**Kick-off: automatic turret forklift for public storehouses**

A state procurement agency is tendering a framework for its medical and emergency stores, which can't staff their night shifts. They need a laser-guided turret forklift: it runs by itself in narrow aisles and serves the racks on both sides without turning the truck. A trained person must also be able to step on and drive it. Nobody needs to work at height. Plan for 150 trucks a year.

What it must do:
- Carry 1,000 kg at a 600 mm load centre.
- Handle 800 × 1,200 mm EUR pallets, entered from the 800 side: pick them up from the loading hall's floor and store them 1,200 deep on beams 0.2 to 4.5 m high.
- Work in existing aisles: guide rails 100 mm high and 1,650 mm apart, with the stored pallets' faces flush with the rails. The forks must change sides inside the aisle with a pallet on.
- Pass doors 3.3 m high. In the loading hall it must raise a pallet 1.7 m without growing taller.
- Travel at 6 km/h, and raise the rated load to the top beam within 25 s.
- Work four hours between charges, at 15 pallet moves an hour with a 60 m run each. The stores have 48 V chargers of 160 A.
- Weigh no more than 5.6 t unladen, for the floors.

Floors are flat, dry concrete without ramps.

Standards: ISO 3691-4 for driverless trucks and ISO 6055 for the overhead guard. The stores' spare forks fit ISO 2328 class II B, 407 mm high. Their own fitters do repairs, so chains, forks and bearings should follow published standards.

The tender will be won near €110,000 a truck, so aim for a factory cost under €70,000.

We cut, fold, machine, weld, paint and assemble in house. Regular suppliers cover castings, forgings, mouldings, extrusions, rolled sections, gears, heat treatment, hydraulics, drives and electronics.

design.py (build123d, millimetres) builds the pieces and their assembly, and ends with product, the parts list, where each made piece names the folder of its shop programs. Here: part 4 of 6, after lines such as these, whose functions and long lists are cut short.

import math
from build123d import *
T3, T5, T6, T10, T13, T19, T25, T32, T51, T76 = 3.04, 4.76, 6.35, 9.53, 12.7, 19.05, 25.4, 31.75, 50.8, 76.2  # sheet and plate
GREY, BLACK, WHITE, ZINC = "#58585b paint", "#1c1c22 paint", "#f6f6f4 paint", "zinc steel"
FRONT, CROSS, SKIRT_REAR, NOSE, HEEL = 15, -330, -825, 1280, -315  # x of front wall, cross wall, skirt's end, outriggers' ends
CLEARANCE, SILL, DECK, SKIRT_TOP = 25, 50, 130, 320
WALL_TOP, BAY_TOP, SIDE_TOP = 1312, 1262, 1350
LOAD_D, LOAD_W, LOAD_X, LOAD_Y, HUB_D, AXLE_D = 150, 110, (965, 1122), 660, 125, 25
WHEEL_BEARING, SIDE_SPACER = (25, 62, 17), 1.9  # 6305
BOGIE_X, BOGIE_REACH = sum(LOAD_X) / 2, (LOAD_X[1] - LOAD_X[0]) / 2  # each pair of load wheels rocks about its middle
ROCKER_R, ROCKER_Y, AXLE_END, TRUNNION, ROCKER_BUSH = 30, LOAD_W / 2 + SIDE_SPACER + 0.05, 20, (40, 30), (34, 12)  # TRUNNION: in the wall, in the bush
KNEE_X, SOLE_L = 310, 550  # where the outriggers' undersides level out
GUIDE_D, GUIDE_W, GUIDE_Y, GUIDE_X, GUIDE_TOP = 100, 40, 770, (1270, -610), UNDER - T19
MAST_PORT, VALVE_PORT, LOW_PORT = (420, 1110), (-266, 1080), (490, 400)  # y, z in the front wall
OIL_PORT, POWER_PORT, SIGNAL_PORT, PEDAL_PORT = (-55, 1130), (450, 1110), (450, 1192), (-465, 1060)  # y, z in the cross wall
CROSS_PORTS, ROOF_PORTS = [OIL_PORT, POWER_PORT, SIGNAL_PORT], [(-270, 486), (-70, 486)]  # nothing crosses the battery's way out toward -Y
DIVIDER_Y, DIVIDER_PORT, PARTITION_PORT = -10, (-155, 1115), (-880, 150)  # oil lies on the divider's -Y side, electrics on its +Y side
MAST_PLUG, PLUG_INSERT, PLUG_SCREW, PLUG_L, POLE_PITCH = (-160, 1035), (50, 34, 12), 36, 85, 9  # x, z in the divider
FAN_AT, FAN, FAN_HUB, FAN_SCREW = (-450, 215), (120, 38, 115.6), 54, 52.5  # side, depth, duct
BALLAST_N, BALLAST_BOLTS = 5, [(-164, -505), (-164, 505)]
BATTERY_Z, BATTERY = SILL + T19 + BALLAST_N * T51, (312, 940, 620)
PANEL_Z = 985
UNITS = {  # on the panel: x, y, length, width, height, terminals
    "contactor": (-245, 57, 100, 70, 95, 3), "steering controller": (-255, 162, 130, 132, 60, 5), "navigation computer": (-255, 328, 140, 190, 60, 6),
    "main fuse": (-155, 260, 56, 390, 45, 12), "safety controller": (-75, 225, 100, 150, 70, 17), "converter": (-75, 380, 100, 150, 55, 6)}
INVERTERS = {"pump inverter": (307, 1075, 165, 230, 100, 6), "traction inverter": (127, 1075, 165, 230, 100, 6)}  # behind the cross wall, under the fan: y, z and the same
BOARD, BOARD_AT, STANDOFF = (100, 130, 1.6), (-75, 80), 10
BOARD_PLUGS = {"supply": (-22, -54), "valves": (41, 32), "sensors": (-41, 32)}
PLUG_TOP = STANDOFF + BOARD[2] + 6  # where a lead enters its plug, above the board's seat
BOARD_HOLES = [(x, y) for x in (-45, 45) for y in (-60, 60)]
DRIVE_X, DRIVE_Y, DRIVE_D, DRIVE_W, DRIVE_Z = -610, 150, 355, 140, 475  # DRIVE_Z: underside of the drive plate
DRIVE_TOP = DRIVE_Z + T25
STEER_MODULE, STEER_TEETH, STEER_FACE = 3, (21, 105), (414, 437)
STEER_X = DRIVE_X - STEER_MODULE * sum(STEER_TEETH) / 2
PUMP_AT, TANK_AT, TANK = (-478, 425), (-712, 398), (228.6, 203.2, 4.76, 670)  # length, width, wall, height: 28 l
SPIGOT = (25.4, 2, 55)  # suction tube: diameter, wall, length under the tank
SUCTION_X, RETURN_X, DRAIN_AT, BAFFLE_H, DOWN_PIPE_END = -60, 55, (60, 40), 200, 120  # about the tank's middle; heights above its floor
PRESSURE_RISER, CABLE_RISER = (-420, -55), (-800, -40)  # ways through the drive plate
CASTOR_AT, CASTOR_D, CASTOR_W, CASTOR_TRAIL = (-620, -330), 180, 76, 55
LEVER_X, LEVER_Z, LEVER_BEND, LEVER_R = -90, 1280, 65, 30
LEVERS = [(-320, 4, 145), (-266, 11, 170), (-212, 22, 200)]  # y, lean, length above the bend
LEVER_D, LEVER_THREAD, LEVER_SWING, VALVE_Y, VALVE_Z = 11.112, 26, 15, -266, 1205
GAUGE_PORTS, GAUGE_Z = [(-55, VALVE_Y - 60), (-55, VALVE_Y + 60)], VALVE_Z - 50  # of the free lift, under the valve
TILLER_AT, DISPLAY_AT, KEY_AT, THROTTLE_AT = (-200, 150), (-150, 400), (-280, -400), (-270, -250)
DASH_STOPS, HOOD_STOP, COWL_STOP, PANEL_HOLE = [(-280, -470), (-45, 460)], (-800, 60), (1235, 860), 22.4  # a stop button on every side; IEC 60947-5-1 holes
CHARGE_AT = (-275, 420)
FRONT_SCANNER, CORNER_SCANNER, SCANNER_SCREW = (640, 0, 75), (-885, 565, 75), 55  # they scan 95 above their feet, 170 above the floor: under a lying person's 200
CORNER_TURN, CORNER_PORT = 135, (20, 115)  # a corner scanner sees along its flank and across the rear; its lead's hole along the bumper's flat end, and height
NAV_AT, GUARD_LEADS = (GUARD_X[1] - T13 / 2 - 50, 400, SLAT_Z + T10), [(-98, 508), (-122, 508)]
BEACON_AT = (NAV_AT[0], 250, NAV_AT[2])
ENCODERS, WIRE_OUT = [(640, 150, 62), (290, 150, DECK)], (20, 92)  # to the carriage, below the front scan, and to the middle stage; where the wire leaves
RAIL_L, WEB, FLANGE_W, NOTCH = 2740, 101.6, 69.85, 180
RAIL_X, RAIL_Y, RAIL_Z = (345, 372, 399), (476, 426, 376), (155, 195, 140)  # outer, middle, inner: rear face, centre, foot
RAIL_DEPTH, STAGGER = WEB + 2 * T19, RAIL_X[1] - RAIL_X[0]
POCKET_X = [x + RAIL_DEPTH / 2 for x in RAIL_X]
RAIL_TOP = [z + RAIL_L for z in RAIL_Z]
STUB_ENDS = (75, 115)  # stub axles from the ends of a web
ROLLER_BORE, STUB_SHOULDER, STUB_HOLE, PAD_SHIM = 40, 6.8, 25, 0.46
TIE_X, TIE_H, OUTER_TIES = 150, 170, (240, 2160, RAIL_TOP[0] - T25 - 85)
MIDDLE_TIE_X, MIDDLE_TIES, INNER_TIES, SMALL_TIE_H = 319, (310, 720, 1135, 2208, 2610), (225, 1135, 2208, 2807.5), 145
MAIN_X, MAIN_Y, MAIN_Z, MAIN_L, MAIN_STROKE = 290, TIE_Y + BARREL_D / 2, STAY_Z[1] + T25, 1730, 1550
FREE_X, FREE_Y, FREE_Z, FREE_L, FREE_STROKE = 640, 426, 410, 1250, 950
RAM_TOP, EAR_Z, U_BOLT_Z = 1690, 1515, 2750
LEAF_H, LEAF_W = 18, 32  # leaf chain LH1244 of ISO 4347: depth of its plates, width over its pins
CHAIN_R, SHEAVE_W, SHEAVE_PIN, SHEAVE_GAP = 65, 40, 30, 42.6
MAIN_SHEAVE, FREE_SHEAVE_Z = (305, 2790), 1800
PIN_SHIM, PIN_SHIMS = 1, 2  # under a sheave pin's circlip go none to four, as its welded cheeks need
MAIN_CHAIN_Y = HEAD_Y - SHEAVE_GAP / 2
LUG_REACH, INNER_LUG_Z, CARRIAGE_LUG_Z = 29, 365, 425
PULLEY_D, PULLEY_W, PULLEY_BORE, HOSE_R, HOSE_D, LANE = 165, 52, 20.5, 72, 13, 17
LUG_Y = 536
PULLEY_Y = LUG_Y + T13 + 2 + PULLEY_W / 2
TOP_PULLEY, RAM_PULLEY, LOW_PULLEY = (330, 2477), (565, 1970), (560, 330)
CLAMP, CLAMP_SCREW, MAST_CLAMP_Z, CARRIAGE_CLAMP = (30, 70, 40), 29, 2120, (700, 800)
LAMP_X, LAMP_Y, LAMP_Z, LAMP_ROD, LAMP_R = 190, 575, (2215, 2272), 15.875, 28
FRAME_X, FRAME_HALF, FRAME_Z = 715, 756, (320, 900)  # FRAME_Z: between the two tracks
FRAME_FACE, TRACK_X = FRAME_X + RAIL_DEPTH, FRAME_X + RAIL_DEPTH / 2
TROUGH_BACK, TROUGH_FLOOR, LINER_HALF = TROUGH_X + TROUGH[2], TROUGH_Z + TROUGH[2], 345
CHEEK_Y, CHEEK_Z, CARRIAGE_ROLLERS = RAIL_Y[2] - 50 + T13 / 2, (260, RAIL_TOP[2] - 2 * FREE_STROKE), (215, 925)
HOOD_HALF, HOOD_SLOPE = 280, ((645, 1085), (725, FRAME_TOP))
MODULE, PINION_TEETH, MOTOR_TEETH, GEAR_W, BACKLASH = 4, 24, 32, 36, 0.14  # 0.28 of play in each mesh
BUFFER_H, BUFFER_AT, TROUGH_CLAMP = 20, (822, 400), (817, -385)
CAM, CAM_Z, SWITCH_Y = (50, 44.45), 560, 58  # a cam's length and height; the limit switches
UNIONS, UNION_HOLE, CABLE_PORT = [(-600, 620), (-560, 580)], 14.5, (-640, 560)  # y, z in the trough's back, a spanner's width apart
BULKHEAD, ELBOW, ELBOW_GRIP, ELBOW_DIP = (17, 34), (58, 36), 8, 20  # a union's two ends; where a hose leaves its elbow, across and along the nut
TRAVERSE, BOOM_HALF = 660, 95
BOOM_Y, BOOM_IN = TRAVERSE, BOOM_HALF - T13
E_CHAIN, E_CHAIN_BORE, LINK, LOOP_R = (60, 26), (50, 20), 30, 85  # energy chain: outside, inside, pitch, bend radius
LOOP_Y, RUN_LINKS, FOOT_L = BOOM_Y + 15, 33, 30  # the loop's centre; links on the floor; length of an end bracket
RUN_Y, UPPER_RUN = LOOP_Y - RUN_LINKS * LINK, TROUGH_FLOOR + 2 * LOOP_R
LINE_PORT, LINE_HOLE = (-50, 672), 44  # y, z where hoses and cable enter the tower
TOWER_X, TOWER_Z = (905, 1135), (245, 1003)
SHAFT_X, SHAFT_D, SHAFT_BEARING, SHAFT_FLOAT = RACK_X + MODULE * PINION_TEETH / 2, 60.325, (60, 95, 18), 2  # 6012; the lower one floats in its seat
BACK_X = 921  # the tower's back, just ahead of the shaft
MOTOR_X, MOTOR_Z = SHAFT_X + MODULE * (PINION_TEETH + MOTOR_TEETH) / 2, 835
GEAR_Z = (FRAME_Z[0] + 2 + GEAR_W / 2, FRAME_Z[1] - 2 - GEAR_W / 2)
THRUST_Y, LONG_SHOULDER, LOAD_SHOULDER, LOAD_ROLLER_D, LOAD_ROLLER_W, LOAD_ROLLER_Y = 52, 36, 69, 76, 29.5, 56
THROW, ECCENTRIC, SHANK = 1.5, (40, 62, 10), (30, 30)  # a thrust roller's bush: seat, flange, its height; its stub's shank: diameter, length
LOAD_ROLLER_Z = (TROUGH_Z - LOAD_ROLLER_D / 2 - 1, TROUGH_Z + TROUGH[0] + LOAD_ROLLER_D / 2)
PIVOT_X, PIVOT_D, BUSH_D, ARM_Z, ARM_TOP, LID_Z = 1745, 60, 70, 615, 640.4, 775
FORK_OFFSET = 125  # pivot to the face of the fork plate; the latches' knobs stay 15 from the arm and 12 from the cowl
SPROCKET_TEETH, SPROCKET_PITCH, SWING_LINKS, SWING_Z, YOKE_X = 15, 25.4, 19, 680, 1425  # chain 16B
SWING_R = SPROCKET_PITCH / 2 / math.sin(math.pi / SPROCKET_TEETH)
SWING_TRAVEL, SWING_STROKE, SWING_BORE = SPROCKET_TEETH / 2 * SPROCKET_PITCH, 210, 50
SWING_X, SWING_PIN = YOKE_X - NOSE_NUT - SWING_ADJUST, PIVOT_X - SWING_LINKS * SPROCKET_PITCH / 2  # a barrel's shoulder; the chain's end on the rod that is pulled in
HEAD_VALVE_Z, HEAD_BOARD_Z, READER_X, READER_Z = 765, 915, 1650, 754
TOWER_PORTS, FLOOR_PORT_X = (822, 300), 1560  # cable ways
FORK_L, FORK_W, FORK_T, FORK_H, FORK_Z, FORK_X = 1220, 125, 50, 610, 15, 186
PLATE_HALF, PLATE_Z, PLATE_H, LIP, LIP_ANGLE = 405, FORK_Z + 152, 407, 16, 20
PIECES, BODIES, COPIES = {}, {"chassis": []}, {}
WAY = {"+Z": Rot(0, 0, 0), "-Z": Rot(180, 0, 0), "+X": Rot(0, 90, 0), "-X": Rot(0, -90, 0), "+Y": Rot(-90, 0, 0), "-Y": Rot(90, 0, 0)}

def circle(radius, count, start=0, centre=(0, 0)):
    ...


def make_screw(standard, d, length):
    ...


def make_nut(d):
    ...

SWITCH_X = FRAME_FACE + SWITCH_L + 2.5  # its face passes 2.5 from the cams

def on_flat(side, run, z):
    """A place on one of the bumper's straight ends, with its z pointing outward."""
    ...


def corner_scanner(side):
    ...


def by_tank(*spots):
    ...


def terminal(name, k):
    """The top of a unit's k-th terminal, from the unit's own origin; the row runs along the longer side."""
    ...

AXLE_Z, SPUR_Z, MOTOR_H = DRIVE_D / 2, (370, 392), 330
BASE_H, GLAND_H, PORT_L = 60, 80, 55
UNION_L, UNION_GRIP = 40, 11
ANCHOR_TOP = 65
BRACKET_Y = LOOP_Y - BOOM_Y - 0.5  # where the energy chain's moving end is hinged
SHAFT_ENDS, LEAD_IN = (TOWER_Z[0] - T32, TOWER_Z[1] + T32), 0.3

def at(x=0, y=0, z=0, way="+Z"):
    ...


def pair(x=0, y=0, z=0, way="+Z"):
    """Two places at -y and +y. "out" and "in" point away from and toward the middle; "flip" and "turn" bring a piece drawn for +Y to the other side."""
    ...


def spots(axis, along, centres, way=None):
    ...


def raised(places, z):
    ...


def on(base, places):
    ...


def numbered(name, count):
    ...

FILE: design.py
def listed(name, entry, piece, places, body):
    """Places the copies, and notes each one's name and body for the product."""
    PIECES[name], box = entry, piece.bounding_box(optimal=False)
    for place, owner in zip(places, [body] * len(places) if isinstance(body, str) else body, strict=True):
        copy = f"{name}-{len(COPIES.setdefault(name, [])) + 1}"
        corners = [(place * Pos(x, y, z)).position for x in (box.min.X, box.max.X) for y in (box.min.Y, box.max.Y) for z in (box.min.Z, box.max.Z)]
        COPIES[name].append({"name": copy, "body": owner, "place": place, "span": [(min(axis), max(axis)) for axis in zip(*corners)]})
        BODIES.setdefault(owner, []).append(copy)
    return [Part(piece.wrapped.Moved(place.wrapped)) for place in places]


def copies(make, places=(Pos(),), body="chassis"):
    return listed(make.__name__[5:].replace("_", " ").capitalize(), make.entry, make(), places, body)


def screws(name, standard, d, length, places, body="chassis", grade=""):
    return listed(name, {"bought": f"{standard} M{d}x{length} {grade}".strip(), "finish": "blackened steel" if standard == "ISO7380" else ZINC}, make_screw(standard, d, length), places, body)


def nuts(name, d, places, body="chassis", fine=""):
    return listed(name, {"bought": f"ISO4032 M{d}{fine}", "finish": ZINC}, make_nut(d), places, body)


# ---- Joins, joints and order of assembly
def joined(how, table):
    """Joins each copy of a piece to the copies of the pieces listed for it that it meets on the same body."""
    def meet(a, b):
        return a["body"] == b["body"] and all(p[0] < q[1] + 0.5 and q[0] < p[1] + 0.5 for p, q in zip(a["span"], b["span"]))
    return [[a["name"], b["name"], how] for piece, others in table.items() for other in others.split(", ") for a in COPIES[piece] for b in COPIES[other] if meet(a, b)]


def own_axis(place):
    return tuple(round(v, 6) + 0.0 for v in place.z_axis.direction)


def joint(kind, name, parent, moves, where, axis, **more):
    return {"name": name, "type": kind, "on": parent, "moves": moves, "at": list(where), "axis": list(axis), **more}


def idlers(piece, parents):
    """A free hinge about its own axis for each copy of a wheel."""
    parents = [parents] * len(COPIES[piece]) if isinstance(parents, str) else parents
    return [joint("hinge", copy["body"], parent, copy["body"], copy["place"].position, own_axis(copy["place"])) for copy, parent in zip(COPIES[piece], parents, strict=True)]


def put(pieces, way="own", travel=100, *which, via=None):
    """Steps for the numbered copies of a piece, or of the parts of a unit. They come from an axis, from "own" or "-own" z, from "out" or from "in"; via."""
    parts, steps = [COPIES[piece] for piece in pieces.split(" + ")], {}
    for k in which or range(1, len(parts[0]) + 1):
        first = parts[0][k - 1]
        side = math.copysign(1, sum(first["span"][1]) - 2 * BOOM_Y * (first["span"][0][0] > FRAME_X + 60 and first["body"] != "chassis"))
        own = own_axis(first["place"])
        heading = {"own": own, "-own": tuple(-v + 0.0 for v in own), "out": (0, side, 0), "in": (0, -side, 0)}.get(way) or own_axis(WAY[way])
        steps.setdefault((heading, k if len(parts) > 1 else 0), []).extend(part[k - 1]["name"] for part in parts)
    return [{"put": names, **({"path": [*via, [v * travel for v in heading]]} if via else {"from": heading, "travel": travel})} for (heading, _), names in steps.items()]


def aside(name, *steps):
    return [{"group": name, "steps": sum(steps, [])}]


def bring(name, way="+Z", travel=100, via=None):
    heading = own_axis(WAY[way])
    return [{"put": ["@" + name], **({"path": [*via, [v * travel for v in heading]]} if via else {"from": heading, "travel": travel})}]


def rail_steps(stage, plain, notched):
    return put("Rail web", "+Z", 10, 2 * stage + 1, 2 * stage + 2) + [
        step for piece, flanges in (("Rail flange", plain), ("Notched flange", notched)) for way, *which in flanges for step in put(piece, way, 100, *which)]


def rollers_on(*which):
    padded = [k for k in which if k <= len(COPIES["Thrust pad"])]
    return put("Mast roller race + Mast roller", "own", 60, *which) + (put("Pad shim", "own", 20, *padded) + put("Thrust pad", "own", 20, *padded) if padded else [])


def anchor_steps(piece):
    return [put(piece, "-X", 400, 1, 2, via=[[0, 0, 85]]), *[put(piece, "-Z", 600, k, via=[[0, 0, 85], [0, inward, 0]]) for k, inward in ((3, 80), (4, -80))],
            put(piece, "out", 200, 5, 6, via=[[0, 0, 85]]), put(piece, "+X", 400, 7, 8, via=[[0, 0, 700]])]

def order_of_assembly():
    chassis = [
        put("Battery floor", "+Z"), put("Cross wall", "-X"), put("Skirt", "out"), put("Front wall", "+X"), put("Inner wall", "out"), put("Deck rib", "+Z", 200),
        put("Deck", "+Z"), put("Front beam", "+Z", 200), put("Belly plate", "-Z"), put("Outrigger end", "out", 200), put("Outrigger nose", "+X"), put("Outrigger sole", "out", 200, 1, 2),
        put("Outrigger sole", "out", 200, 3, 4), put("Outer wall", "out"), put("Outrigger top", "+Z"), put("Roller pad", "-Z"), put("Bumper", "-X"), put("Corner shelf", "-Z"), put("Partition", "+Z", 1300),
        put("Operator floor", "+Z", 1100), put("Scanner shelf", "+Z", 200, 1, 2), put("Drive cheek", "+Z", 1100), put("Drive plate", "+Z", 900), put("Rear post", "+Z"), put("Door rail", "+Z"),
        put("Hood ledge", "+Z"), put("Battery roof", "+Z", 400), put("Divider", "+Z", 400), put("Panel ledge", "+Z", 400),
        put("Guard seat", "+Z", 400), put("Mast stay", "+X"), put("Stay pad", "+X"), put("Foot lug", "+Z")]
    wheels = [step for k in range(1, 5) for step in (
        aside(f"load wheel {k}", put("Wheel hub", "own", 10, k), put("Load tyre", "own", 130, k), put("Wheel bearing inner + Wheel bearing outer", "-own", 30, 2 * k - 1),
              put("Hub spacer", "own", 110, k), put("Wheel bearing inner + Wheel bearing outer", "own", 30, 2 * k)),
        aside(f"rocker {k}", put("Rocker", "own", 10, k), put("Rocker bush", "own", 20, k)))]
    for k, (a, b) in ((1, (1, 2)), (2, (3, 4))):
        wheels += [aside(f"bogie {k}", bring(f"rocker {a}", "-Y"), put("Wheel axle", "+Y", 30, a, b), put("Side spacer", "+Y", 150, a + 4, b + 4), bring(f"load wheel {a}", "+Y", 150),
                         bring(f"load wheel {b}", "+Y", 150), put("Side spacer", "+Y", 30, a, b), bring(f"rocker {b}", "+Y", 30)), bring(f"bogie {k}", "-Z", 170)]
    wheels += [put("Trunnion", "own", 60), put("Trunnion set screw", "own", 60), put("Trunnion keeper", "in", 30), put("Keeper screw", "own", 30)]
    for k, way in ((1, "-Y"), (2, "+Y")):
        wheels += [aside(f"guide bracket {k}", put("Guide flange", way, 10, k), put("Guide arm", way, 50, k), put("Guide gusset", "+Z", 60, k)), bring(f"guide bracket {k}", way)]
    wheels += [put("Bracket bolt"), put("Guide sleeve + Guide roller", "-Z", 60), put("Guide bolt"), put("Castor plate + Castor fork + Castor wheel", "-Z", 320), put("Castor bolt")]
    power = [
        aside("tank", put("Tank base"), put("Tank spigot", "-Z"), put("Tank baffle"), put("Tank shell", "+Z", 250), put("Tank lid"), put("Drain plug", "own", 30),
              put("Return filter", "+Z", 600), put("Filter screw")),
        bring("tank", "+Z", 900, [[0, 0, SPIGOT[2] + 2], [130, 0, 0]]), put("Tank screw"),
        aside("steering motor", put("Steering motor + Steering shaft"), put("Steering key", "own", 30)), bring("steering motor", "+Z", 900), put("Steering motor screw"),
        put("Lead grommet", "own", 40), put("Safety scanner", "+Z", 300), put("Height encoder"), put("Scanner screw", "own", 200, *range(1, 11)),
        put("Steering pinion", "-Z", 460), put("Steering set screw", "own", 30),
        aside("drive unit", put("Gear case + Input pinion + Lay shaft + Output shaft"), put("Drive rim + Drive tyre", "-Y", 200), put("Wheel bolt"), put("Ring gear", "+Z"),
              put("Slewing inner + Slewing outer", "+Z"), put("Ring screw")), bring("drive unit", "-Z", 500), put("Slewing screw"),
        put("Traction motor + Traction rotor", "+Z", 950), put("Motor screw"), put("Brake + Brake disc"), put("Brake screw"), put("Pump unit", "+Z", 1000), put("Pump screw"),
        put("Grommet", "own", 40), *[put(name.capitalize(), "+Z", 400, via=[[-40, 0, 0]]) for name in INVERTERS], put("Inverter screw", "own", 120),
        *[put("Ballast", "-Y", 1300, k + 1, via=[[0, 0, 260]]) for k in range(BALLAST_N)], put("Battery", "-Y", 1300), put("Ballast bolt", "out", 100, via=[[0, 0, 290]]),
        aside("panel", put("Controller panel"), *[put(name.capitalize()) for name in UNITS], put("Unit screw"), put("Standoff", "own", 20, 1, 2, 3, 4),
              put("Valve board", "own", 20, 1), put("Board screw", "own", 20, 1, 2, 3, 4)), bring("panel", "+Z", 400), put("Panel screw"),
        put("Mast plug", "own", 30), put("Plug screw", "own", 70),
        aside("valve", [{"put": ["Control valve-1", "Lever yoke-1", "Lever yoke-2", "Lever yoke-3"]}], put("Pressure sensor", "own", 30, 3, 4)), bring("valve", "+Z", 300),
        put("Valve screw"), put("Battery hatch", "+X"), put("Hatch screw")]
    mast = [
        aside("inner stage", rail_steps(2, [("+X", 3, 4)], [("-X", 7, 8)]), put("Inner tie", "-X"), put("Centre post", "+X"), put("Inner cap", "+Z"), put("Stub axle", "own", 30, 7, 8),
              put("Chain lug", "-X", 50, 1, 2), put("Cylinder foot", "+X"), put("Foot gusset", "+X"), put("Cylinder bracket", "+X"), put("Pulley lug", "-Y", 50, 1), rollers_on(7, 8)),
        aside("middle stage", rail_steps(1, [], [("+X", 3, 4), ("-X", 5, 6)]), put("Middle lug", "-X"), put("Middle tie", "-X"), put("Middle spine", "+X"), put("Head block", "-X"), put("Sheave cheek", "+Z"),
              put("Stub axle", "own", 50, 3, 4, 5, 6), rollers_on(3, 4, 5, 6), bring("inner stage", "-Z", 2900)),
        aside("carriage", put("Carriage cheek"), put("Trough", "+X"), put("Frame post", "-X"), put("Track", "+X", 200), put("Stub axle", "own", 30, 9, 10, 11, 12),
              put("Carriage tie", "+Z", 100, 1), put("Carriage tie", "-Z", 100, 2), put("Hood cheek", "+Z"),
              put("Hood plate", "+Z"), put("Trough liner", "+X"), put("Hose fence", "+X"), put("Limit cam", "+X"), put("Chain lug", "out", 50, 3, 4), put("Carriage clamp bracket", "-Y"),
              rollers_on(9, 10, 11, 12), put("Hose clamp", "-X", 50, 3), put("Hose clamp", "+X", 100, 4, via=[[0, 0, 25]]), put("Clamp screw", "own", 45, 5, 6, 7, 8),
              put("Boom grommet", "own", 30, 4), put("Bulkhead union"), put("Bulkhead nut", "own", 30), put("Hose elbow", "own", 20)),
        aside("head plate", put("Head plate"), put("Pulley hanger", "out")),
        *[aside(f"ram head {k}", put("Ram saddle", "+Z", 10, k), put("Ram cheek", "-X", 50, k), put("Ram cheek", "+X", 50, k + 2),
                *[put("Pulley arm", "-X", 50), put("Pulley lug", "-Y", 50, 2)] * (k == 1)) for k in (1, 2)],
        *[aside(f"sheave {k}", put("Chain sheave", "own", 10, k), put("Sheave bush", "own", 50, k)) for k in range(1, 5)],
        aside("mast", rail_steps(0, [("-X", 1, 2)], [("+X", 1, 2)]), put("Stub axle", "own", 50, 1, 2), put("Rail cover", "out"), put("Tie side", "-X"), put("Heavy tie side", "-X"),
              put("Outer tie", "-X"), put("Outer spine", "-X"), put("Top yoke", "-X"), put("Stay side", "out"), put("Stay tie", "-X"),
              put("Cylinder shelf", "-X"), put("Foot boss", "out"), put("Anchor arm", "+Z"), put("Mast clamp bracket", "out"), put("Lamp arm", "out"),
              rollers_on(1, 2), put("Main cylinder + Main rod", "out", 200, via=[[0, 0, 60]]), put("Port nut", "own", 60, 1, 2), put("Port union", "-Z", 900, 1, 2), put("U bolt", "out"), put("U bolt nut", "own", 30),
              put("Pressure sensor", "own", 100, 1, 2), bring("middle stage", "-Z", 2900), bring("carriage", "-Z", 900), put("Carriage stop", "-Z", 150), put("Stop screw", "own", 60),
              bring("sheave 1", "+Z", 250), bring("sheave 2", "+Z", 250), put("Long sheave pin", "own", 100), put("Chain keeper", "own", 100, 1, 2),
              *[put("Pin shim", "+Z", 200, 4 * layer + k, via=[[0, out, 0]]) for layer in range(PIN_SHIMS) for k, out in ((1, -9), (2, 9))], put("Circlip", "+Z", 200, 1, via=[[0, -8, 0]]),
              put("Circlip", "+Z", 200, 2, via=[[0, 8, 0]]), put("Sheave set screw", "+Z", 250, 1, 2, via=[[-40, 0, 0]]), bring("head plate", "+Z", 550), put("Head screw"), put("Rod screw", "own", 60, 1, 2),
              put("Free cylinder + Free rod", "+Z", 1300), put("Port nut", "own", 60, 3, 4), put("Port union", "-Z", 300, 3, 4), bring("ram head 1"), bring("ram head 2"), put("Rod screw", "own", 200, 3, 4),
              bring("sheave 3", "+Z", 200), bring("sheave 4", "+Z", 200), put("Sheave pin", "own", 100), *[put("Pin shim", "-own", 12, 4 * layer + 3, 4 * layer + 4) for layer in range(PIN_SHIMS)],
              put("Circlip", "-own", 12, 3, 4), put("Chain keeper", "own", 60, 3, 4),
              put("Sheave set screw", "+X", 200, 3, 4, via=[[0, -40, 0]]),
              *anchor_steps("Jam nut"), *anchor_steps("Chain anchor"), put("Anchor nut", "-X", 400, 1, 2, via=[[0, 0, -200]]), put("Anchor nut", "own", 500, 3, 4, 7, 8),
              put("Anchor nut", "out", 200, 5, 6, via=[[0, 0, -45]]),
              put("Pulley washer"), put("Hose pulley"), put("Pulley sleeve"), put("Pulley screw"), put("Hose clamp", "out", 100, 1, 2), put("Clamp screw", "own", 45, 1, 2, 3, 4),
              put("Lamp + Lamp lens", "+Z", 30)),
        bring("mast", "+Z", 1500), put("Foot pin", "own", 170), put("Pin set screw"), put("Stay screw", "out", 200, via=[[-130, 0, 0], [0, 0, 450]])]
    head = [
        aside("traverse motor", put("Traverse motor + Traverse output"), put("Servo key", "own", 30)),
        aside("traverse shaft", put("Traverse shaft"), put("Traverse key", "own", 30)),
        *[aside(f"pinion {k}", put("Traverse pinion", "own", 10, k), put("Gear set screw", "own", 30, k)) for k in (1, 2)],
        *[aside(f"swing cylinder {k}", put("Swing cylinder + Swing rod", "own", 10, k), put("Nose nut", "-own", 300, k), put("Nose nut", "own", 300, k + 2)) for k in (1, 2)],
        aside("reader", put("Reader bracket"), put("Swing encoder", "-Z"), put("Reader screw")),
        aside("boom", put("Tower bottom"), put("Tower back", "+Z"), put("Tower front", "+Z"), put("Motor plate", "+X", 30), put("Tower side", "-Y"), put("Left tower side", "+Y"), put("Tower top", "+Z"),
              put("Stop dog", "-X"), put("Chain arm", "-X"), put("Load stub", "own", 30), put("Beam floor", "+X"), put("Beam end", "+Z"), put("Beam side", "out"),
              put("Arm plate", "+X"), put("Pivot boss", "-Z"), put("Cylinder yoke", "+Z"), put("Cowl post", "+Z"),
              put("Boom grommet", "own", 30, 1, 3), put("Boom grommet", "-Z", 200, 2, via=[[-100, 0, 0]]), put("Line grommet", "own", 30),
              put("Eccentric bush", "own", 40), put("Short stub", "own", 40), put("Long stub", "own", 40), put("Stub bolt", "own", 50), put("Chain bracket", "+Z", 20), put("Link screw", "own", 20, 3, 4),
              put("Pivot bush", "own", 40), put("Grease nipple", "own", 30), put("Motor gear", "-X", 350), bring("traverse motor", "-Z", 700, [[0, 0, -85], [15, 0, 0]]),
              put("Servo screw", "own", 650), put("Limit switch", "own", 90), put("Switch nut", "own", 60), put("Gear set screw", "own", 30, 3), bring("pinion 1", "-X", 250), bring("pinion 2", "-X", 250),
              bring("traverse shaft", "+Z", 850), put("Shaft bearing inner + Shaft bearing outer", "-Z", 30, 1),
              put("Shaft bearing inner + Shaft bearing outer", "+Z", 30, 2), put("End washer"), put("End bolt"), rollers_on(13, 14, 15, 16),
              put("Track roller race + Track roller", "own", 60), put("Pivot block", "+X", 200), put("Pivot shaft", "+Z", 500), put("Cross pin", "+X", 150),
              put("Pivot key", "own", 30), put("Sprocket", "+Z"), put("Sprocket set screw", "own", 30), put("Encoder magnet"), bring("reader"), put("Reader foot screw", "own", 40),
              bring("swing cylinder 1"), bring("swing cylinder 2"), put("Swing valve", "+X"), put("Swing valve screw"),
              put("Standoff", "own", 20, 5, 6, 7, 8), put("Valve board", "own", 20, 2), put("Board screw", "own", 20, 5, 6, 7, 8), put("Swing buffer", "own", 30),
              put("Service cover", "+Y"), put("Service screw")),
        bring("boom", "+Y", 400), put("Rack", "-Y", 1600, via=[[-12, 0, 0]]),
        *[step for first, out in ((1, 56), (8, -56)) for step in (put("Rack screw", "+X", 200, *range(first, first + 6), via=[[0, 0, out]]),
                                                                  put("Rack screw", "+Y", 300, first + 6, via=[[0, 0, out], [-150, 0, 0]]))],
        put("Rack pin", "+X", 200, 1, 2, via=[[0, 0, 60]]), put("Rack pin", "+X", 200, 3, 4, via=[[0, 0, -60]]), put("Energy chain", "+Y", 1150), put("Link screw", "own", 30, 1, 2),
        *[step for k, way in ((1, "-Y"), (2, "+Y")) for step in (aside(f"frame end {k}", put("Frame end", way, 10, k), put("Buffer", "own", 30, k)), bring(f"frame end {k}", way))],
        put("End screw"), put("Fork plate", "-Y"), put("Plate screw"), put("Fork", "+X", 800, 1), put("Fork", "+X", 800, 2),
        put("Fork latch", "own", 40), put("Fork stop", "own", 40), put("Pallet sensor", "-Z", 40), put("Sensor screw", "own", 40),
        aside("cowl", put("Cowl wall"), put("Cowl lid"), put("Stop button", "own", 60, 4), put("Panel nut", "own", 60, 6)), bring("cowl", "+Z", 450), put("Cowl screw")]
    covers = [
        aside("dash", put("Dash"), put("Steering sensor + Steering spindle", "-Z"), put("Tiller screw", "own", 30), put("Steering wheel"), put("Wheel set screw", "own", 120),
              put("Display"), put("Charging socket"), put("Dash bolt"), put("Dash nut", "own", 30),
              put("Stop button", "own", 60, 1, 2), put("Key switch"), put("Throttle"), put("Panel nut", "own", 60, 1, 2, 3, 4), put("Lever bezel"), put("Dash grommet")),
        bring("dash", "+Z", 200), put("Dash screw", "own", 30),
        aside("guard", put("Guard side"), put("Guard bar", "+Y"), put("Guard slat", "+Y"), put("Left guard side", "+Y"), put("Scanner shelf", "+Z", 50, 3, 4), put("Navigation scanner"),
              put("Beacon"), put("Scanner screw", "own", 30, *range(11, 15)), put("Slat screw", "own", 40)), bring("guard", "+Z", 400), put("Guard screw", "own", 50),
        aside("right cover", put("Right cover"), put("Nut strip", "-X", 20, 1)), aside("left cover", put("Left cover"), put("Nut strip", "-X", 20, 2)),
        bring("right cover", "-Y"), bring("left cover", "+Y"), put("Cover screw", "out", 200, *range(1, 9), via=[[30, 0, 0]]),
        put("Cover screw", "+Z", 900, *range(9, 15), via=[[30, 0, 0]]), put("Floor mat"), put("Foot switch"), put("Pedal screw"),
        put("Lift lever"), put("Traverse lever"), put("Swing lever"), put("Lever grip"),
        aside("hood", put("Motor hood"), put("Fan frame + Fan rotor", "-Z"), put("Fan screw", "own", 30), put("Fan nut", "-X", 50, 1, 2, via=[[0, 0, -6]]),
              put("Fan nut", "+X", 50, 3, 4, via=[[0, 0, -6]]), put("Stop button", "own", 60, 3), put("Panel nut", "own", 60, 5)),
        put("Motor door", "-X"), put("Door screw"), bring("hood"), put("Hood screw"), put("Post plug")]
    return sum(chassis + wheels + power + mast + head + covers, [])


# ---- Chains, hoses and cables
CHAIN, HOSE, POWER, SIGNAL = "blackened steel", "black rubber", "orange rubber", "#303034 rubber"


def line(d, finish, *corners):
    """Straight runs between corners, bent at 3.2 diameters or at a corner's fourth number. A name among them is the body that carries the corners after it."""
    body, stops = "chassis", []
    for corner in corners:
        if isinstance(corner, str):
            body = corner
        else:
            stops.append((body, Vector(corner[:3]), corner[3] if len(corner) > 3 else 3.2 * d))
    ways = [(b[1] - a[1]).normalized() for a, b in zip(stops, stops[1:])]
    through = [(*stops[0][:2], ways[0])]
    for (body, corner, radius), before, after in zip(stops[1:], ways, ways[1:]):
        reach = radius * math.tan(math.radians(before.get_angle(after)) / 2)
        through += [(body, corner - before * reach, before), (body, corner + after * reach, after)]
    through.append((*stops[-1][:2], ways[-1]))
    through = [spot for spot, following in zip(through, through[1:]) if (following[1] - spot[1]).dot(spot[2]) > 0.5] + through[-1:]
    return {"d": d, "finish": finish, "through": [[body, [round(v, 2) for v in spot], [round(v, 4) for v in way]] for body, spot, way in through]}


def over(centre, radius, y, top=1, more=(0, 0)):
    """Two corners that take a line half round a wheel in the XZ plane, and so many degrees more before and after."""
    return [(centre[0] + side * radius * math.tan(math.radians(45 + wrap / 2)), y, centre[1] + top * radius, radius) for side, wrap in zip((-1, 1), more)]


def post(name, k, z=None):
    """A panel unit's terminal, or the point above it at height z."""
    dx, dy, high = terminal(name, k)
    return UNITS[name][0] + dx, UNITS[name][1] + dy, z or PANEL_Z + T10 + high


def rising(name, k, z):
    return [post(name, k), post(name, k, z)]


def jumper(d, finish, start, end, z):
    return line(d, finish, *rising(*start, z), *rising(*end, z)[::-1])


def stud(name, k, x=None):
    """An inverter's terminal, or the point behind it at x."""
    _, up, high = terminal(name, k)
    return x or CROSS - T13 - high, INVERTERS[name][0], INVERTERS[name][1] + up


def from_motor_bay(slot):
    """Along the tank and through the cross wall's upper port, in one of six places."""
    y, z = circle(18, 6, 0, SIGNAL_PORT)[slot]
    x = SIGNAL_PORT[0] - y - 565
    return [(x, 270, z), (x, y, z), (CROSS + 30, y, z)]


def from_oil_side(slot):
    """Through the divider, in one of eight places round four more."""
    x, z = (circle(19, 8, 22.5, DIVIDER_PORT) + circle(7, 4, 45, DIVIDER_PORT))[slot]
    return [(x, DIVIDER_Y - 90, z), (x, DIVIDER_Y + 40, z)]


def from_the_mast(pole, z):
    """From one of the mast plug's five terminals, up to height z."""
    x, y = MAST_PLUG[0] + (pole - 2) * POLE_PITCH, DIVIDER_Y - T6 / 2 + PLUG_INSERT[2] + 6
    return [(x, y, MAST_PLUG[1]), (x, y + 22, MAST_PLUG[1]), (x, y + 55, z)]


def from_the_deck(k):
    """Through the front wall's low port and up beside the battery."""
    y, (x, _) = LOW_PORT[0] + 10 * k, ROOF_PORTS[1]
    return [(42, y, 300), (42, y, LOW_PORT[1]), (x, y, LOW_PORT[1]), (x, y, 1150 + 8 * k)]


def plug(name, shift=0, z=PANEL_Z + T10 + PLUG_TOP):
    return BOARD_AT[0] + BOARD_PLUGS[name][0], BOARD_AT[1] + BOARD_PLUGS[name][1] + shift, z


def in_boom(*corners):
    return [(x, BOOM_Y + y, *rest) for x, y, *rest in corners]


def head_plug(name, shift=0):
    """The last two corners of a lead to the boom's board."""
    y, z = BOARD_PLUGS[name]
    return [(TOWER_X[1] + out, y, HEAD_BOARD_Z + z + shift) for out in (60, PLUG_TOP)]


def chains():
    """Each leaf chain is two strands, and the swing chain its two rows of plates."""
    strands = []
    for side in (-1, 1):
        for shift in ((LEAF_H - LEAF_W) / 2, (LEAF_W - LEAF_H) / 2):
            y, x = side * MAIN_CHAIN_Y + shift, FREE_X + shift
            strands.append(line(LEAF_H, CHAIN, (MAIN_SHEAVE[0] - CHAIN_R, y, OUTER_TIES[1] + TIE_H / 2 + ANCHOR_TOP), "middle stage", *over(MAIN_SHEAVE, CHAIN_R, y),
                                "inner stage", (MAIN_SHEAVE[0] + CHAIN_R, y, INNER_LUG_Z + ANCHOR_TOP)))
            outside, inside, top = side * (FREE_Y + CHAIN_R), side * (FREE_Y - CHAIN_R), FREE_SHEAVE_Z + CHAIN_R
            strands.append(line(LEAF_H, CHAIN, "inner stage", (x, outside, EAR_Z + T25 + ANCHOR_TOP), f"ram {1 + (side > 0)}", (x, outside, top, CHAIN_R), (x, inside, top, CHAIN_R),
                                "carriage", (x, inside, CARRIAGE_LUG_Z + ANCHOR_TOP)))
        z, nose = SWING_Z + side * 11.5, PIVOT_X + SWING_R
        strands.append(line(6, CHAIN, "swing rod 1", *in_boom((SWING_PIN, -SWING_R, z)), "forks", *in_boom((nose, -SWING_R, z, SWING_R), (nose, SWING_R, z, SWING_R)),
                            "swing rod 2", *in_boom((SWING_PIN + SWING_TRAVEL, SWING_R, z))))
    return strands


def up_the_mast(side, k):
    """Lane k of three: behind the main cylinder, through the clamp and over the top pulley."""
    x, y, lane = 226, side * (MAST_PORT[0] - 16 - 15 * k), side * (PULLEY_Y - k * LANE)
    return [(x, y, MAST_PORT[1]), (x, y, 1860 + 30 * k), (x + 8, lane, 1960 + 15 * k), (TOP_PULLEY[0] - HOSE_R, lane, 2050), "middle stage", *over(TOP_PULLEY, HOSE_R, lane)]


def to_the_carriage(k):
    """Lane k of three: round the low and the ram's pulleys, and through the carriage's clamp."""
    lane, x, z = -PULLEY_Y + k * LANE, CARRIAGE_CLAMP[0] - CLAMP[0] / 2, CARRIAGE_CLAMP[1]
    slant = math.degrees(math.asin(2 * HOSE_R / math.dist(LOW_PULLEY, RAM_PULLEY)))
    return [*up_the_mast(-1, k), "inner stage", *over(LOW_PULLEY, HOSE_R, lane, -1, (0, slant)), "ram 1", *over(RAM_PULLEY, HOSE_R, lane, 1, (slant, 0)),
            "carriage", (x, lane, z + 50), (x, lane, z - 45)]


def elbows(k):
    """The two hose ends on a bulkhead union: the mast's points up behind the trough, the boom's dips toward the clamp."""
    union, (short, long) = at(TROUGH_BACK, *UNIONS[k], "+X"), BULKHEAD
    return [union * Pos(0, 0, ELBOW_GRIP - long) * Rot(0, 180, 0), union * Pos(0, 0, short - ELBOW_GRIP) * Rot(0, 0, 90 - ELBOW_DIP)]


def leaving(elbow):
    return [tuple((elbow * Pos(ELBOW[0] + out, 0, ELBOW[1])).position) for out in (0, 18)]


def to_the_boom(k):
    """Lane k of three: through the trough's clamp and the energy chain, then down beside the shaft and through the bush in the tower's back."""
    x, low, apex = TROUGH_CLAMP[0] - k * LANE, TROUGH_FLOOR + CLAMP[0] / 2, LOOP_Y + LOOP_R
    high, (y, z) = low + 2 * LOOP_R, [(LINE_PORT[0] + dy, LINE_PORT[1] + dz) for dy, dz in ((2, -7), (2, 7), (-10, 0))][k + 1]
    return [(x, TROUGH_CLAMP[1] - 38, low), (x, apex, low, LOOP_R), (x, apex, high, LOOP_R), "boom", *in_boom((x, -62 - 14 * k, high), (BACK_X - 18, y, z), (BACK_X + 30, y, z))]


def hoses():
    near, far, under, union = VALVE_Y - 95, VALVE_Y + 95, VALVE_Z - 50, UNION_GRIP - PORT_L - UNION_L
    (suction, outlet), (oil_y, oil_z) = by_tank((SUCTION_X, 0), (RETURN_X, -36)), OIL_PORT
    runs = [
        line(32, HOSE, (*suction, DRIVE_TOP - SPIGOT[2]), (*suction, 260), (*PUMP_AT, 260), (*PUMP_AT, DRIVE_TOP - 130)),
        line(20, HOSE, (PUMP_AT[0] + 42, PUMP_AT[1], 440), (-365, PUMP_AT[1], 440), (-365, 40, 440), (*PRESSURE_RISER, 440), (*PRESSURE_RISER, oil_z - 13),
             (-290, oil_y, oil_z - 13), (-125, -70, 1185), (-125, far, 1185)),
        line(20, HOSE, (-60, far, 1230), (-60, oil_y, 1230), (-200, oil_y, 1200), (-290, oil_y, oil_z + 13), (-420, oil_y, oil_z + 13), (outlet[0], 100, 1220), (*outlet, 1220))]
    for side in (-1, 1):
        y, z, port = VALVE_Y + side * 10, VALVE_PORT[1] - 9, (MAIN_X, side * MAIN_Y)
        runs.append(line(16, HOSE, (-90, y, under), (-90, y, z), (75, y, z), (75, y, 400), (180, port[1], 400), (*port, 400), (*port, MAIN_Z + union)))
        x, y, z, lane, port = 110 + side * 15, VALVE_Y - side * 9, VALVE_PORT[1] + 10, PULLEY_Y - side * LANE, (FREE_X, side * FREE_Y)
        mast = up_the_mast(1, side)
        across = [(500, lane, 262), (*port, 262)] if side > 0 else [(500, lane, 222), (FREE_X, lane, 222), (*port, 222)]
        runs.append(line(HOSE_D, HOSE, (-55, y, under), (-55, y, z), (x, y, z), (x, *mast[0][1:]), *mast, "inner stage", *across, (*port, FREE_Z + union)))
    for k, x, y, z in ((0, 1072, -20, 686), (1, 1088, 20, 668)):
        start, port_y, (behind, inside) = -130 + 30 * k, -MAST_PORT[0] + 15 * k, elbows(k)
        runs += [line(HOSE_D, HOSE, (start, near, 1215), (start, port_y, 1215), (start, port_y, MAST_PORT[1]), *to_the_carriage(k), *leaving(behind)[::-1]),
                 line(HOSE_D, HOSE, "carriage", *leaving(inside), *to_the_boom(k), *in_boom((x, -64, z), (x, y, HEAD_VALVE_Z), (TOWER_X[1], y, HEAD_VALVE_Z)))]
    return runs + [line(8, HOSE, "boom", *in_boom((TOWER_X[1] + 60, side * 42, 742), (1250, side * 42, 742), (1320, side * SWING_R, 750), (SWING_X - 25, side * SWING_R, 750),
                                                  (SWING_X - 25, side * SWING_R, SWING_Z + SWING_BORE / 2 + 16))) for side in (-1, 1)]


def power_cables():
    """185 mm2 from the battery, 120 to the pump's inverter, 50 to the traction inverter and, insulated for 90 degrees, from the charging socket."""
    fuse, pump, traction, red, black = "main fuse", "pump inverter", "traction inverter", "red rubber", "black rubber"
    plug_y, plug_z = BATTERY[1] / 2 + 22, BATTERY_Z + BATTERY[2] - 20
    runs = [line(24, finish, (x, plug_y, plug_z), (x, plug_y, z), *rising(fuse, k, z)[::-1]) for finish, x, z, k in ((red, -282, 1165, 6), (black, -258, 1160, 8))]
    runs += [jumper(24, red, (fuse, 5), ("contactor", 0), 1200), jumper(24, red, ("contactor", 2), (fuse, 4), 1170),
             jumper(8, red, (fuse, 2), ("steering controller", 4), 1085), jumper(8, black, (fuse, 3), ("steering controller", 3), 1098),
             jumper(6, black, (fuse, 3), ("converter", 4), 1075),
             line(6, red, *rising(fuse, 1, 1072), *from_the_mast(2, 1072)[::-1]), line(6, black, *rising(fuse, 3, 1062), (-178, 110, 1062), *from_the_mast(1, 1062)[::-1])]
    for dx, z, slot, end in ((-6, 1150, 9, (fuse, 0)), (6, 1160, 8, ("converter", 5))):
        key, through = (KEY_AT[0] + dx, KEY_AT[1] + 5), from_oil_side(slot)
        runs.append(line(5, red, (*key, WALL_TOP + T3 - 47), (*key, z), *through, *rising(*end, through[0][2])[::-1]))
    runs += [line(14, finish, (CHARGE_AT[0], CHARGE_AT[1] + dy, WALL_TOP - 52), (CHARGE_AT[0], CHARGE_AT[1] + dy, z), *rising(fuse, k, z)[::-1])
             for finish, dy, z, k in ((red, -16, 1195, 7), (black, 16, 1212, 8))]
    for d, finish, k, dy, dz, x, end in ((20, red, 11, 11, 9, -565, (pump, 5)), (20, black, 9, -11, 9, -535, (pump, 4)),
                                         (14, red, 10, 9, -12, -588, (traction, 5)), (14, black, 9, -9, -12, -570, (traction, 4))):
        y, z = POWER_PORT[0] + dy, POWER_PORT[1] + dz
        runs.append(line(d, finish, *rising(fuse, k, z), (-250, y, z), (x, y, z), *[(x, 270, z)] * (end[0] == traction), stud(*end, x), stud(*end)))
    for k in range(3):
        runs.append(line(16, POWER, stud(pump, k), stud(pump, k, -506 - 18 * k), (PUMP_AT[0] + 8 - 18 * k, PUMP_AT[1] - 125, DRIVE_TOP + 330)))
        runs.append(line(13, POWER, stud(traction, k), stud(traction, k, -492 - 15 * k), (DRIVE_X + 130, DRIVE_Y + 20 * (k - 1), DRIVE_TOP + MOTOR_H - 70)))
    (x, z), mast_y, clamp_x, lane = MAST_PLUG, -MAST_PORT[0] - 15, CARRIAGE_CLAMP[0] - CLAMP[0] / 2, TROUGH_CLAMP[0] + LANE
    return runs + [line(10, POWER, (STEER_X + 52, DRIVE_Y, DRIVE_TOP + 250), (STEER_X + 52, DRIVE_Y, 1100), *from_motor_bay(3), *rising("steering controller", 2, 1230)[::-1]),
                   line(HOSE_D, SIGNAL, (x, DIVIDER_Y - T6 / 2 - PLUG_L, z), (x, -200, z), (x - 20, -330, z), (x - 20, mast_y, MAST_PORT[1]), *to_the_carriage(-1),
                        (clamp_x, CABLE_PORT[0], 640), (clamp_x, *CABLE_PORT), (lane, *CABLE_PORT), (lane, -560, TROUGH_FLOOR + CLAMP[0] / 2), *to_the_boom(-1)[1:],
                        *in_boom((1020, -60, 645), (1102, -60, 630), (1102, 0, 560), (MOTOR_X + 55, 0, 560)))]


def signal_cables():
    safety, computer, pump, traction = "safety controller", "navigation computer", "pump inverter", "traction inverter"
    runs = [jumper(6, SIGNAL, *ends) for ends in [
        (("converter", 0), (safety, 11), 1095), (("converter", 2), (computer, 5), 1085), ((safety, 5), ("contactor", 1), 1112),
        ((computer, 0), ("steering controller", 0), 1110), ((safety, 10), (computer, 0), 1096)]]

    def to(name, k, z, d, *corners):
        return line(d, SIGNAL, *corners, *rising(name, k, z)[::-1])

    def to_board(name, shift, z, *corners):
        return line(5, SIGNAL, *corners, plug(name, shift, z), plug(name, shift))

    def below(spot, z, top=WALL_TOP + T3):
        """Down from a switch in a panel."""
        return (*spot, top - 47), (*spot, z)

    def round_the_bumper(side, y):
        """From a corner scanner, inside the bumper, and up through the drive plate."""
        entry = [tuple((on_flat(side, *CORNER_PORT) * Pos(0, 0, out)).position) for out in (20, -45)]
        (x, z), riser = PARTITION_PORT, CABLE_RISER[0]
        return [*entry, (-850, side * 380, z), (x, side * 200, z), (x, y, z), (riser, y, z), (riser, y, 1110)]

    (pedal_y, pedal_z), (nav_x, nav_y, _), (beacon_x, beacon_y, _) = PEDAL_PORT, NAV_AT, BEACON_AT
    runs += [
        line(8, SIGNAL, (DRIVE_X + 55, DRIVE_Y, DRIVE_TOP + MOTOR_H + 70), (DRIVE_X + 55, DRIVE_Y, stud(traction, 3)[2]), stud(traction, 3, -490), stud(traction, 3)),
        line(6, SIGNAL, stud(traction, 3), stud(traction, 3, -470), stud(pump, 3, -470), stud(pump, 3)),
        to(safety, 5, 1178, 6, stud(pump, 3), stud(pump, 3, -490), (-490, 220, 1100), (-555, 220, 1176), *from_motor_bay(4)),
        to(safety, 6, 1195, 6, *round_the_bumper(-1, CABLE_RISER[1] - 8), *from_motor_bay(0)), to(safety, 7, 1186, 6, *round_the_bumper(1, CABLE_RISER[1] + 8), *from_motor_bay(5)),
        to(safety, 8, 1210, 6, *below(HOOD_STOP, 1160, BAY_TOP + T3), *from_motor_bay(1)),
        to("converter", 1, 1222, 5, (FAN_AT[0] - FAN[0] / 2, FAN_AT[1], 1243), (-556, FAN_AT[1], 1243), *from_motor_bay(2)),
        to(safety, 8, 1230, 6, *below(DASH_STOPS[1], 1230)), to(safety, 1, 1135, 6, *below(DASH_STOPS[0], 1133), *from_oil_side(2)),
        to(safety, 2, 1124, 6, *below(KEY_AT, 1122), *from_oil_side(3)), to(safety, 4, 1112, 6, *below(THROTTLE_AT, 1108), *from_oil_side(4)),
        to(safety, 3, 1100, 6, (-378, pedal_y, 359), (-378, pedal_y, 385), (-348, pedal_y, 430), (-348, pedal_y, 990), (-368, pedal_y, 1025), (-368, pedal_y, pedal_z),
           (-290, pedal_y, pedal_z), *from_oil_side(5)),
        to_board("supply", 0, 1090, *rising(safety, 0, 1090)), to_board("valves", 0, 1130, (-180, VALVE_Y, VALVE_Z - 20), (-180, VALVE_Y, 1133), *from_oil_side(1)),
        to_board("supply", 6, 1122, (-137, VALVE_Y + 60, VALVE_Z - 50), (-137, VALVE_Y + 60, 1122), *from_oil_side(0)),
        to_board("sensors", 0, 1238, (CHARGE_AT[0] + 14, CHARGE_AT[1], WALL_TOP - 52), (CHARGE_AT[0] + 14, CHARGE_AT[1], 1238)),
        to(computer, 4, 1075, 5, *from_the_mast(0, 1075), (-195, 110, 1075)), to("converter", 0, 1068, 5, *from_the_mast(3, 1068), (-125, 110, 1068), (-125, 300, 1068)),
        to(safety, 16, 1082, 5, *from_the_mast(4, 1082)),
        *[to(safety, 14 + k, 1106 + 10 * k, 5, (*port, GAUGE_Z - 85), (*port, 1045 - 10 * k), (-125 + 10 * k, port[1] + 30, 1045 - 10 * k), *from_oil_side(10 + k)) for k, port in enumerate(GAUGE_PORTS)],
        to("steering controller", 0, 1225, 6, (*TILLER_AT, WALL_TOP - 60), (*TILLER_AT, 1225)),
        to(computer, 3, 1245, 6, (*DISPLAY_AT, WALL_TOP + T3), (*DISPLAY_AT, 1245)),
        to(safety, 9, 1142, 6, (FRONT_SCANNER[0] - 45, 0, DECK + 8), (42, 0, DECK + 8), *from_the_deck(-1)),
        to(computer, 1, 1235, 6, (nav_x + 25, nav_y + 45, 2285), (nav_x + 25, 540, 2285), (nav_x + 25, 540, 2182), (-150, 540, 2170), (-135, 540, 2000),
           (GUARD_LEADS[0][0], 540, 1420), (*GUARD_LEADS[0], 1350), (*GUARD_LEADS[0], 1235)),
        to(safety, 11, 1200, 5, (beacon_x, beacon_y + 42, 2275), (beacon_x, beacon_y + 68, 2275), (-298, beacon_y + 90, 2275), (-298, 470, 2275), (-290, 540, 2275), (-290, 540, 2195), (-170, 540, 2160),
           (-155, 540, 2000), (GUARD_LEADS[1][0], 540, 1420), (*GUARD_LEADS[1], 1350), (*GUARD_LEADS[1], 1200))]
    for k, ((x, y, z), body, eye) in enumerate(zip(ENCODERS, ("carriage", "middle stage"), (CHEEK_Z[0], MIDDLE_TIES[0] - SMALL_TIE_H / 2))):
        out, lane = x + WIRE_OUT[0], y + 112 + 10 * k
        runs += [line(2, "steel", (out, y, z + WIRE_OUT[1]), body, (out, y, eye)),
                 to(safety, 10, 1150 + 8 * k, 6, (out - 36, y + 45, z + 46), (out - 36, y + 90, z + 46), (out - 75, lane, DECK + 8), (42, lane, DECK + 8), *from_the_deck(k))]
    for side in (-1, 1):
        port, across = side * MAST_PORT[0], side < 0
        runs += [to(safety, 13 - across, 1092, 5, (MAIN_X - 120, side * MAIN_Y, MAIN_Z + 42), (130, side * MAIN_Y, MAIN_Z + 42), (70, port, 1092), (-15, port, 1092),
                    *[(-148, port, 1092), *from_oil_side(6)] * across),
                 to("converter", 3, 1128, 5, (LAMP_X - 10, side * LAMP_Y, LAMP_Z[1] + 8), (LAMP_X - 32, side * LAMP_Y, LAMP_Z[1] + 8), (LAMP_X - 16, side * (LAMP_Y - 20), 2205),
                    (LAMP_X - 16, side * 464, 2205), (LAMP_X - 16, side * 464, 2050), (205, side * 404, 1990), (205, side * 404, 1128), (60, port, 1128), (-15, port, 1128),
                    *[(-50, -385, 1128), (-137, -385, 1108), *from_oil_side(7)] * across)]
    tower = [
        [(MOTOR_X + 55, 15, 515), (1100, 15, 515), (1100, 55, 640), (1100, 55, 790), (1100, 0, 822), (1195, 0, 822), *head_plug("supply")],
        [(MOTOR_X + 55, -15, 515), (1112, -15, 515), (1112, 46, 640), (1112, 46, 785), (1100, 0, 815), (1195, 0, 815), (COWL_STOP[0], 10, COWL_STOP[1]), (COWL_STOP[0], BOOM_HALF - 47, COWL_STOP[1])],
        *[[(1220, side * 22, HEAD_VALVE_Z + 33), (1220, side * 22, 850), *head_plug("valves", side * 12)] for side in (-1, 1)],
        *[[(SWITCH_X + 5, side * SWITCH_Y, CAM_Z), (975, side * 74, CAM_Z), (1112, side * 74, CAM_Z), (1105, side * 74, 730), (1105, side * 8, 822),
           (1215, side * 8, 822), *head_plug("sensors", side * 6 - 12)] for side in (-1, 1)],
        [(PIVOT_X, -20, READER_Z - 13), (PIVOT_X, -40, READER_Z - 13), (1600, -30, 722), (1262, -20, 722), (1262, -20, 840), *head_plug("supply", 6)]]
    runs += [line(5, SIGNAL, "boom", *in_boom(*corners)) for corners in tower]
    return runs + [line(5, SIGNAL, "forks", *in_boom((PIVOT_X, 30 - FORK_OFFSET, PLATE_Z - 25), (PIVOT_X, 0, PLATE_Z - 25)), "boom",
                        *in_boom((PIVOT_X, 0, 205), (FLOOR_PORT_X, 0, 205), (FLOOR_PORT_X, 0, TOWER_PORTS[1]), (1100, 0, TOWER_PORTS[1]), (1108, 36, 600), (1108, 36, 780),
                                 (1100, 0, 829), (1205, 0, 829), *head_plug("sensors", 18)))]


if __name__ == "__main__":
    stages = ("chassis", "middle stage", "inner stage")
    outer, middle, inner = ([stage] * 2 for stage in stages)
    carriage, rams, levers = ["carriage"] * 2, numbered("ram", 2), numbered("lever", 3)
    load_wheels = [at(x, side * LOAD_Y, LOAD_D / 2, "+Y") for side in (-1, 1) for x in LOAD_X]
    bogies, bogie_bodies = pair(BOGIE_X, LOAD_Y, LOAD_D / 2, "+Y"), sorted(2 * numbered("bogie", 2))
    rockers = [bogie * Pos(0, 0, side * (ROCKER_Y + T13 / 2)) for bogie in bogies for side in (-1, 1)]
    knees, rise = pair(KNEE_X, LOAD_Y, CLEARANCE), math.degrees(math.atan2(SILL - CLEARANCE, KNEE_X - HEEL))
    wheel_bearings = [wheel * Pos(0, 0, z) for wheel in load_wheels for z in (-LOAD_W / 2, LOAD_W / 2 - WHEEL_BEARING[2])]
    guides = [place for x in GUIDE_X for place in pair(x, GUIDE_Y, GUIDE_TOP)]
    drive, steer, tank, castor = Pos(DRIVE_X, DRIVE_Y), Pos(STEER_X, DRIVE_Y, DRIVE_TOP), Pos(*TANK_AT, DRIVE_TOP), Pos(*CASTOR_AT)
    axle, motor, steering_pinion = drive * at(0, 0, AXLE_Z, "+Y"), drive * Pos(0, 0, DRIVE_TOP), Pos(STEER_X, DRIVE_Y, sum(STEER_FACE) / 2)

    panel_top, dash_top, tank_top = PANEL_Z + T10, WALL_TOP + T3, TANK[3] + 2 * T6
    scanners, encoders = [Pos(FRONT_SCANNER), corner_scanner(-1), corner_scanner(1)], [Pos(spot) for spot in ENCODERS]
    aloft, fan = [Pos(NAV_AT), Pos(BEACON_AT)], at(*FAN_AT, BAY_TOP, "-Z")
    inverters = [Plane((CROSS - T13, y, z), (0, -1, 0), (-1, 0, 0)).location for y, z, *_ in INVERTERS.values()]
    yokes = [Pos(LEVER_X, y, LEVER_Z) for y, _, _ in LEVERS]
    grips = [yoke * Pos(0, 0, LEVER_BEND) * Rot(-lean, 0, 0) * Pos(0, 0, length) for yoke, (_, lean, length) in zip(yokes, LEVERS)]

    def rail(stage, x=RAIL_DEPTH / 2, turns=(Rot(), Rot())):
        return [place * turn for place, turn in zip(pair(RAIL_X[stage] + x, RAIL_Y[stage], RAIL_Z[stage] + RAIL_L / 2), turns)]

    rear, front = T19 / 2, RAIL_DEPTH - T19 / 2
    top_notch, foot_notch = (Rot(), Rot(0, 0, 180)), (Rot(180, 0, 0), Rot(0, 180, 0))
    boom, pivot = Pos(0, BOOM_Y), Pos(PIVOT_X, BOOM_Y)
    stubs = [*pair(POCKET_X[1], RAIL_Y[0] - T13 / 2, RAIL_TOP[0] - STUB_ENDS[0], "in"), *pair(POCKET_X[2], RAIL_Y[1] - T13 / 2, RAIL_TOP[1] - STUB_ENDS[1], "in"),
             *pair(POCKET_X[0], RAIL_Y[1] + T13 / 2, RAIL_Z[1] + STUB_ENDS[0], "out"), *pair(POCKET_X[1], RAIL_Y[2] + T13 / 2, RAIL_Z[2] + STUB_ENDS[1], "out"),
             *[place for z in CARRIAGE_ROLLERS for place in pair(POCKET_X[2], CHEEK_Y, z, "out")]]
    stub_bodies = outer + 2 * middle + inner + 2 * carriage
    roller_bodies = stub_bodies + ["boom"] * 4
    short_stubs, long_stubs = on(boom, pair(TRACK_X, THRUST_Y, TOWER_Z[0])), on(boom, pair(TRACK_X, THRUST_Y, TOWER_Z[1], "-Z"))
    eccentrics = [stub * at(0, THROW, -T32, "-Z") for stub in short_stubs + long_stubs]
    load_stubs = on(boom, [place for z in LOAD_ROLLER_Z for place in pair(BACK_X, LOAD_ROLLER_Y, z, "-X")])
    rollers, track_rollers = raised(stubs + short_stubs, STUB_SHOULDER) + raised(long_stubs, LONG_SHOULDER), raised(load_stubs, LOAD_SHOULDER)
    sheaves = pair(MAIN_SHEAVE[0], MAIN_CHAIN_Y, MAIN_SHEAVE[1], "in") + pair(FREE_X, FREE_Y, FREE_SHEAVE_Z, "+X")
    sheave_pins = raised(sheaves, SHEAVE_GAP / 2 + T13)
    pulleys = pair(TOP_PULLEY[0], LUG_Y + T13, TOP_PULLEY[1], "out") + [at(x, -LUG_Y - T13, z, "-Y") for x, z in (LOW_PULLEY, RAM_PULLEY)]
    pulley_bodies = middle + ["inner stage", "ram 1"]
    anchors = [*pair(MAIN_SHEAVE[0] - CHAIN_R, MAIN_CHAIN_Y, OUTER_TIES[1] + TIE_H / 2), *pair(RAIL_X[2] - LUG_REACH, MAIN_CHAIN_Y, INNER_LUG_Z),
               *[place * Rot(0, 0, 90) for place in pair(FREE_X, FREE_Y + CHAIN_R, EAR_Z + T25) + pair(FREE_X, CHEEK_Y + LUG_REACH, CARRIAGE_LUG_Z)]]
    anchor_grips, anchor_bodies = [T25] * 4 + [T25 + T13] * 2 + [T25] * 2, outer + 2 * inner + carriage
    clamp_x = TOP_PULLEY[0] - HOSE_R - CLAMP[0] / 2
    clamps = [*pair(clamp_x, PULLEY_Y, MAST_CLAMP_Z, "+X"), at(CARRIAGE_CLAMP[0], -PULLEY_Y, CARRIAGE_CLAMP[1], "-X"), Pos(*TROUGH_CLAMP, TROUGH_FLOOR) * Rot(0, 0, 90)]
    unions, chain_ends = spots("X", TROUGH_BACK, UNIONS), [Pos(TROUGH_CLAMP[0], RUN_Y, TROUGH_FLOOR), boom * Pos(TROUGH_CLAMP[0], BRACKET_Y, UPPER_RUN)]
    mast_plug = at(MAST_PLUG[0], DIVIDER_Y - T6 / 2, MAST_PLUG[1], "-Y")
    hood_slope = math.degrees(math.atan2(HOOD_SLOPE[0][1] - HOOD_SLOPE[1][1], HOOD_SLOPE[1][0] - HOOD_SLOPE[0][0]))
    shaft, servo = boom * Pos(SHAFT_X, 0) * Rot(0, 0, 180), boom * Pos(MOTOR_X, 0, MOTOR_Z)
    pinions, servo_output = [shaft * at(0, 0, GEAR_Z[0]), shaft * at(0, 0, GEAR_Z[1], "-Z")], servo * Rot(0, 0, 180 / MOTOR_TEETH)
    motor_gear = servo_output * Pos(0, 0, GEAR_Z[1] - MOTOR_Z)
    shaft_bearings, shaft_ends = [shaft * Pos(0, 0, z) for z in (SHAFT_ENDS[0], SHAFT_ENDS[1] - SHAFT_BEARING[2])], [shaft * at(0, 0, z, way) for z, way in zip(SHAFT_ENDS, ("-Z", "+Z"))]
    boards = [Pos(*BOARD_AT, panel_top), boom * Pos(TOWER_X[1], 0, HEAD_BOARD_Z) * Plane.YZ.location]
    standoffs, standoff_bodies = [board * Pos(x, y) for board in boards for x, y in BOARD_HOLES], ["chassis"] * 4 + ["boom"] * 4
    swing_cylinders = on(boom, pair(SWING_X, SWING_R, SWING_Z, "+X"))
    forks = [pivot * Pos(side * FORK_X, -FORK_OFFSET) * Rot(0, 0, -90) for side in (-1, 1)]
    stop_buttons = [*spots("Z", dash_top, DASH_STOPS), at(*HOOD_STOP, BAY_TOP + T3), boom * at(COWL_STOP[0], BOOM_HALF, COWL_STOP[1], "+Y")]
    key, throttle = at(*KEY_AT, dash_top), at(*THROTTLE_AT, dash_top)
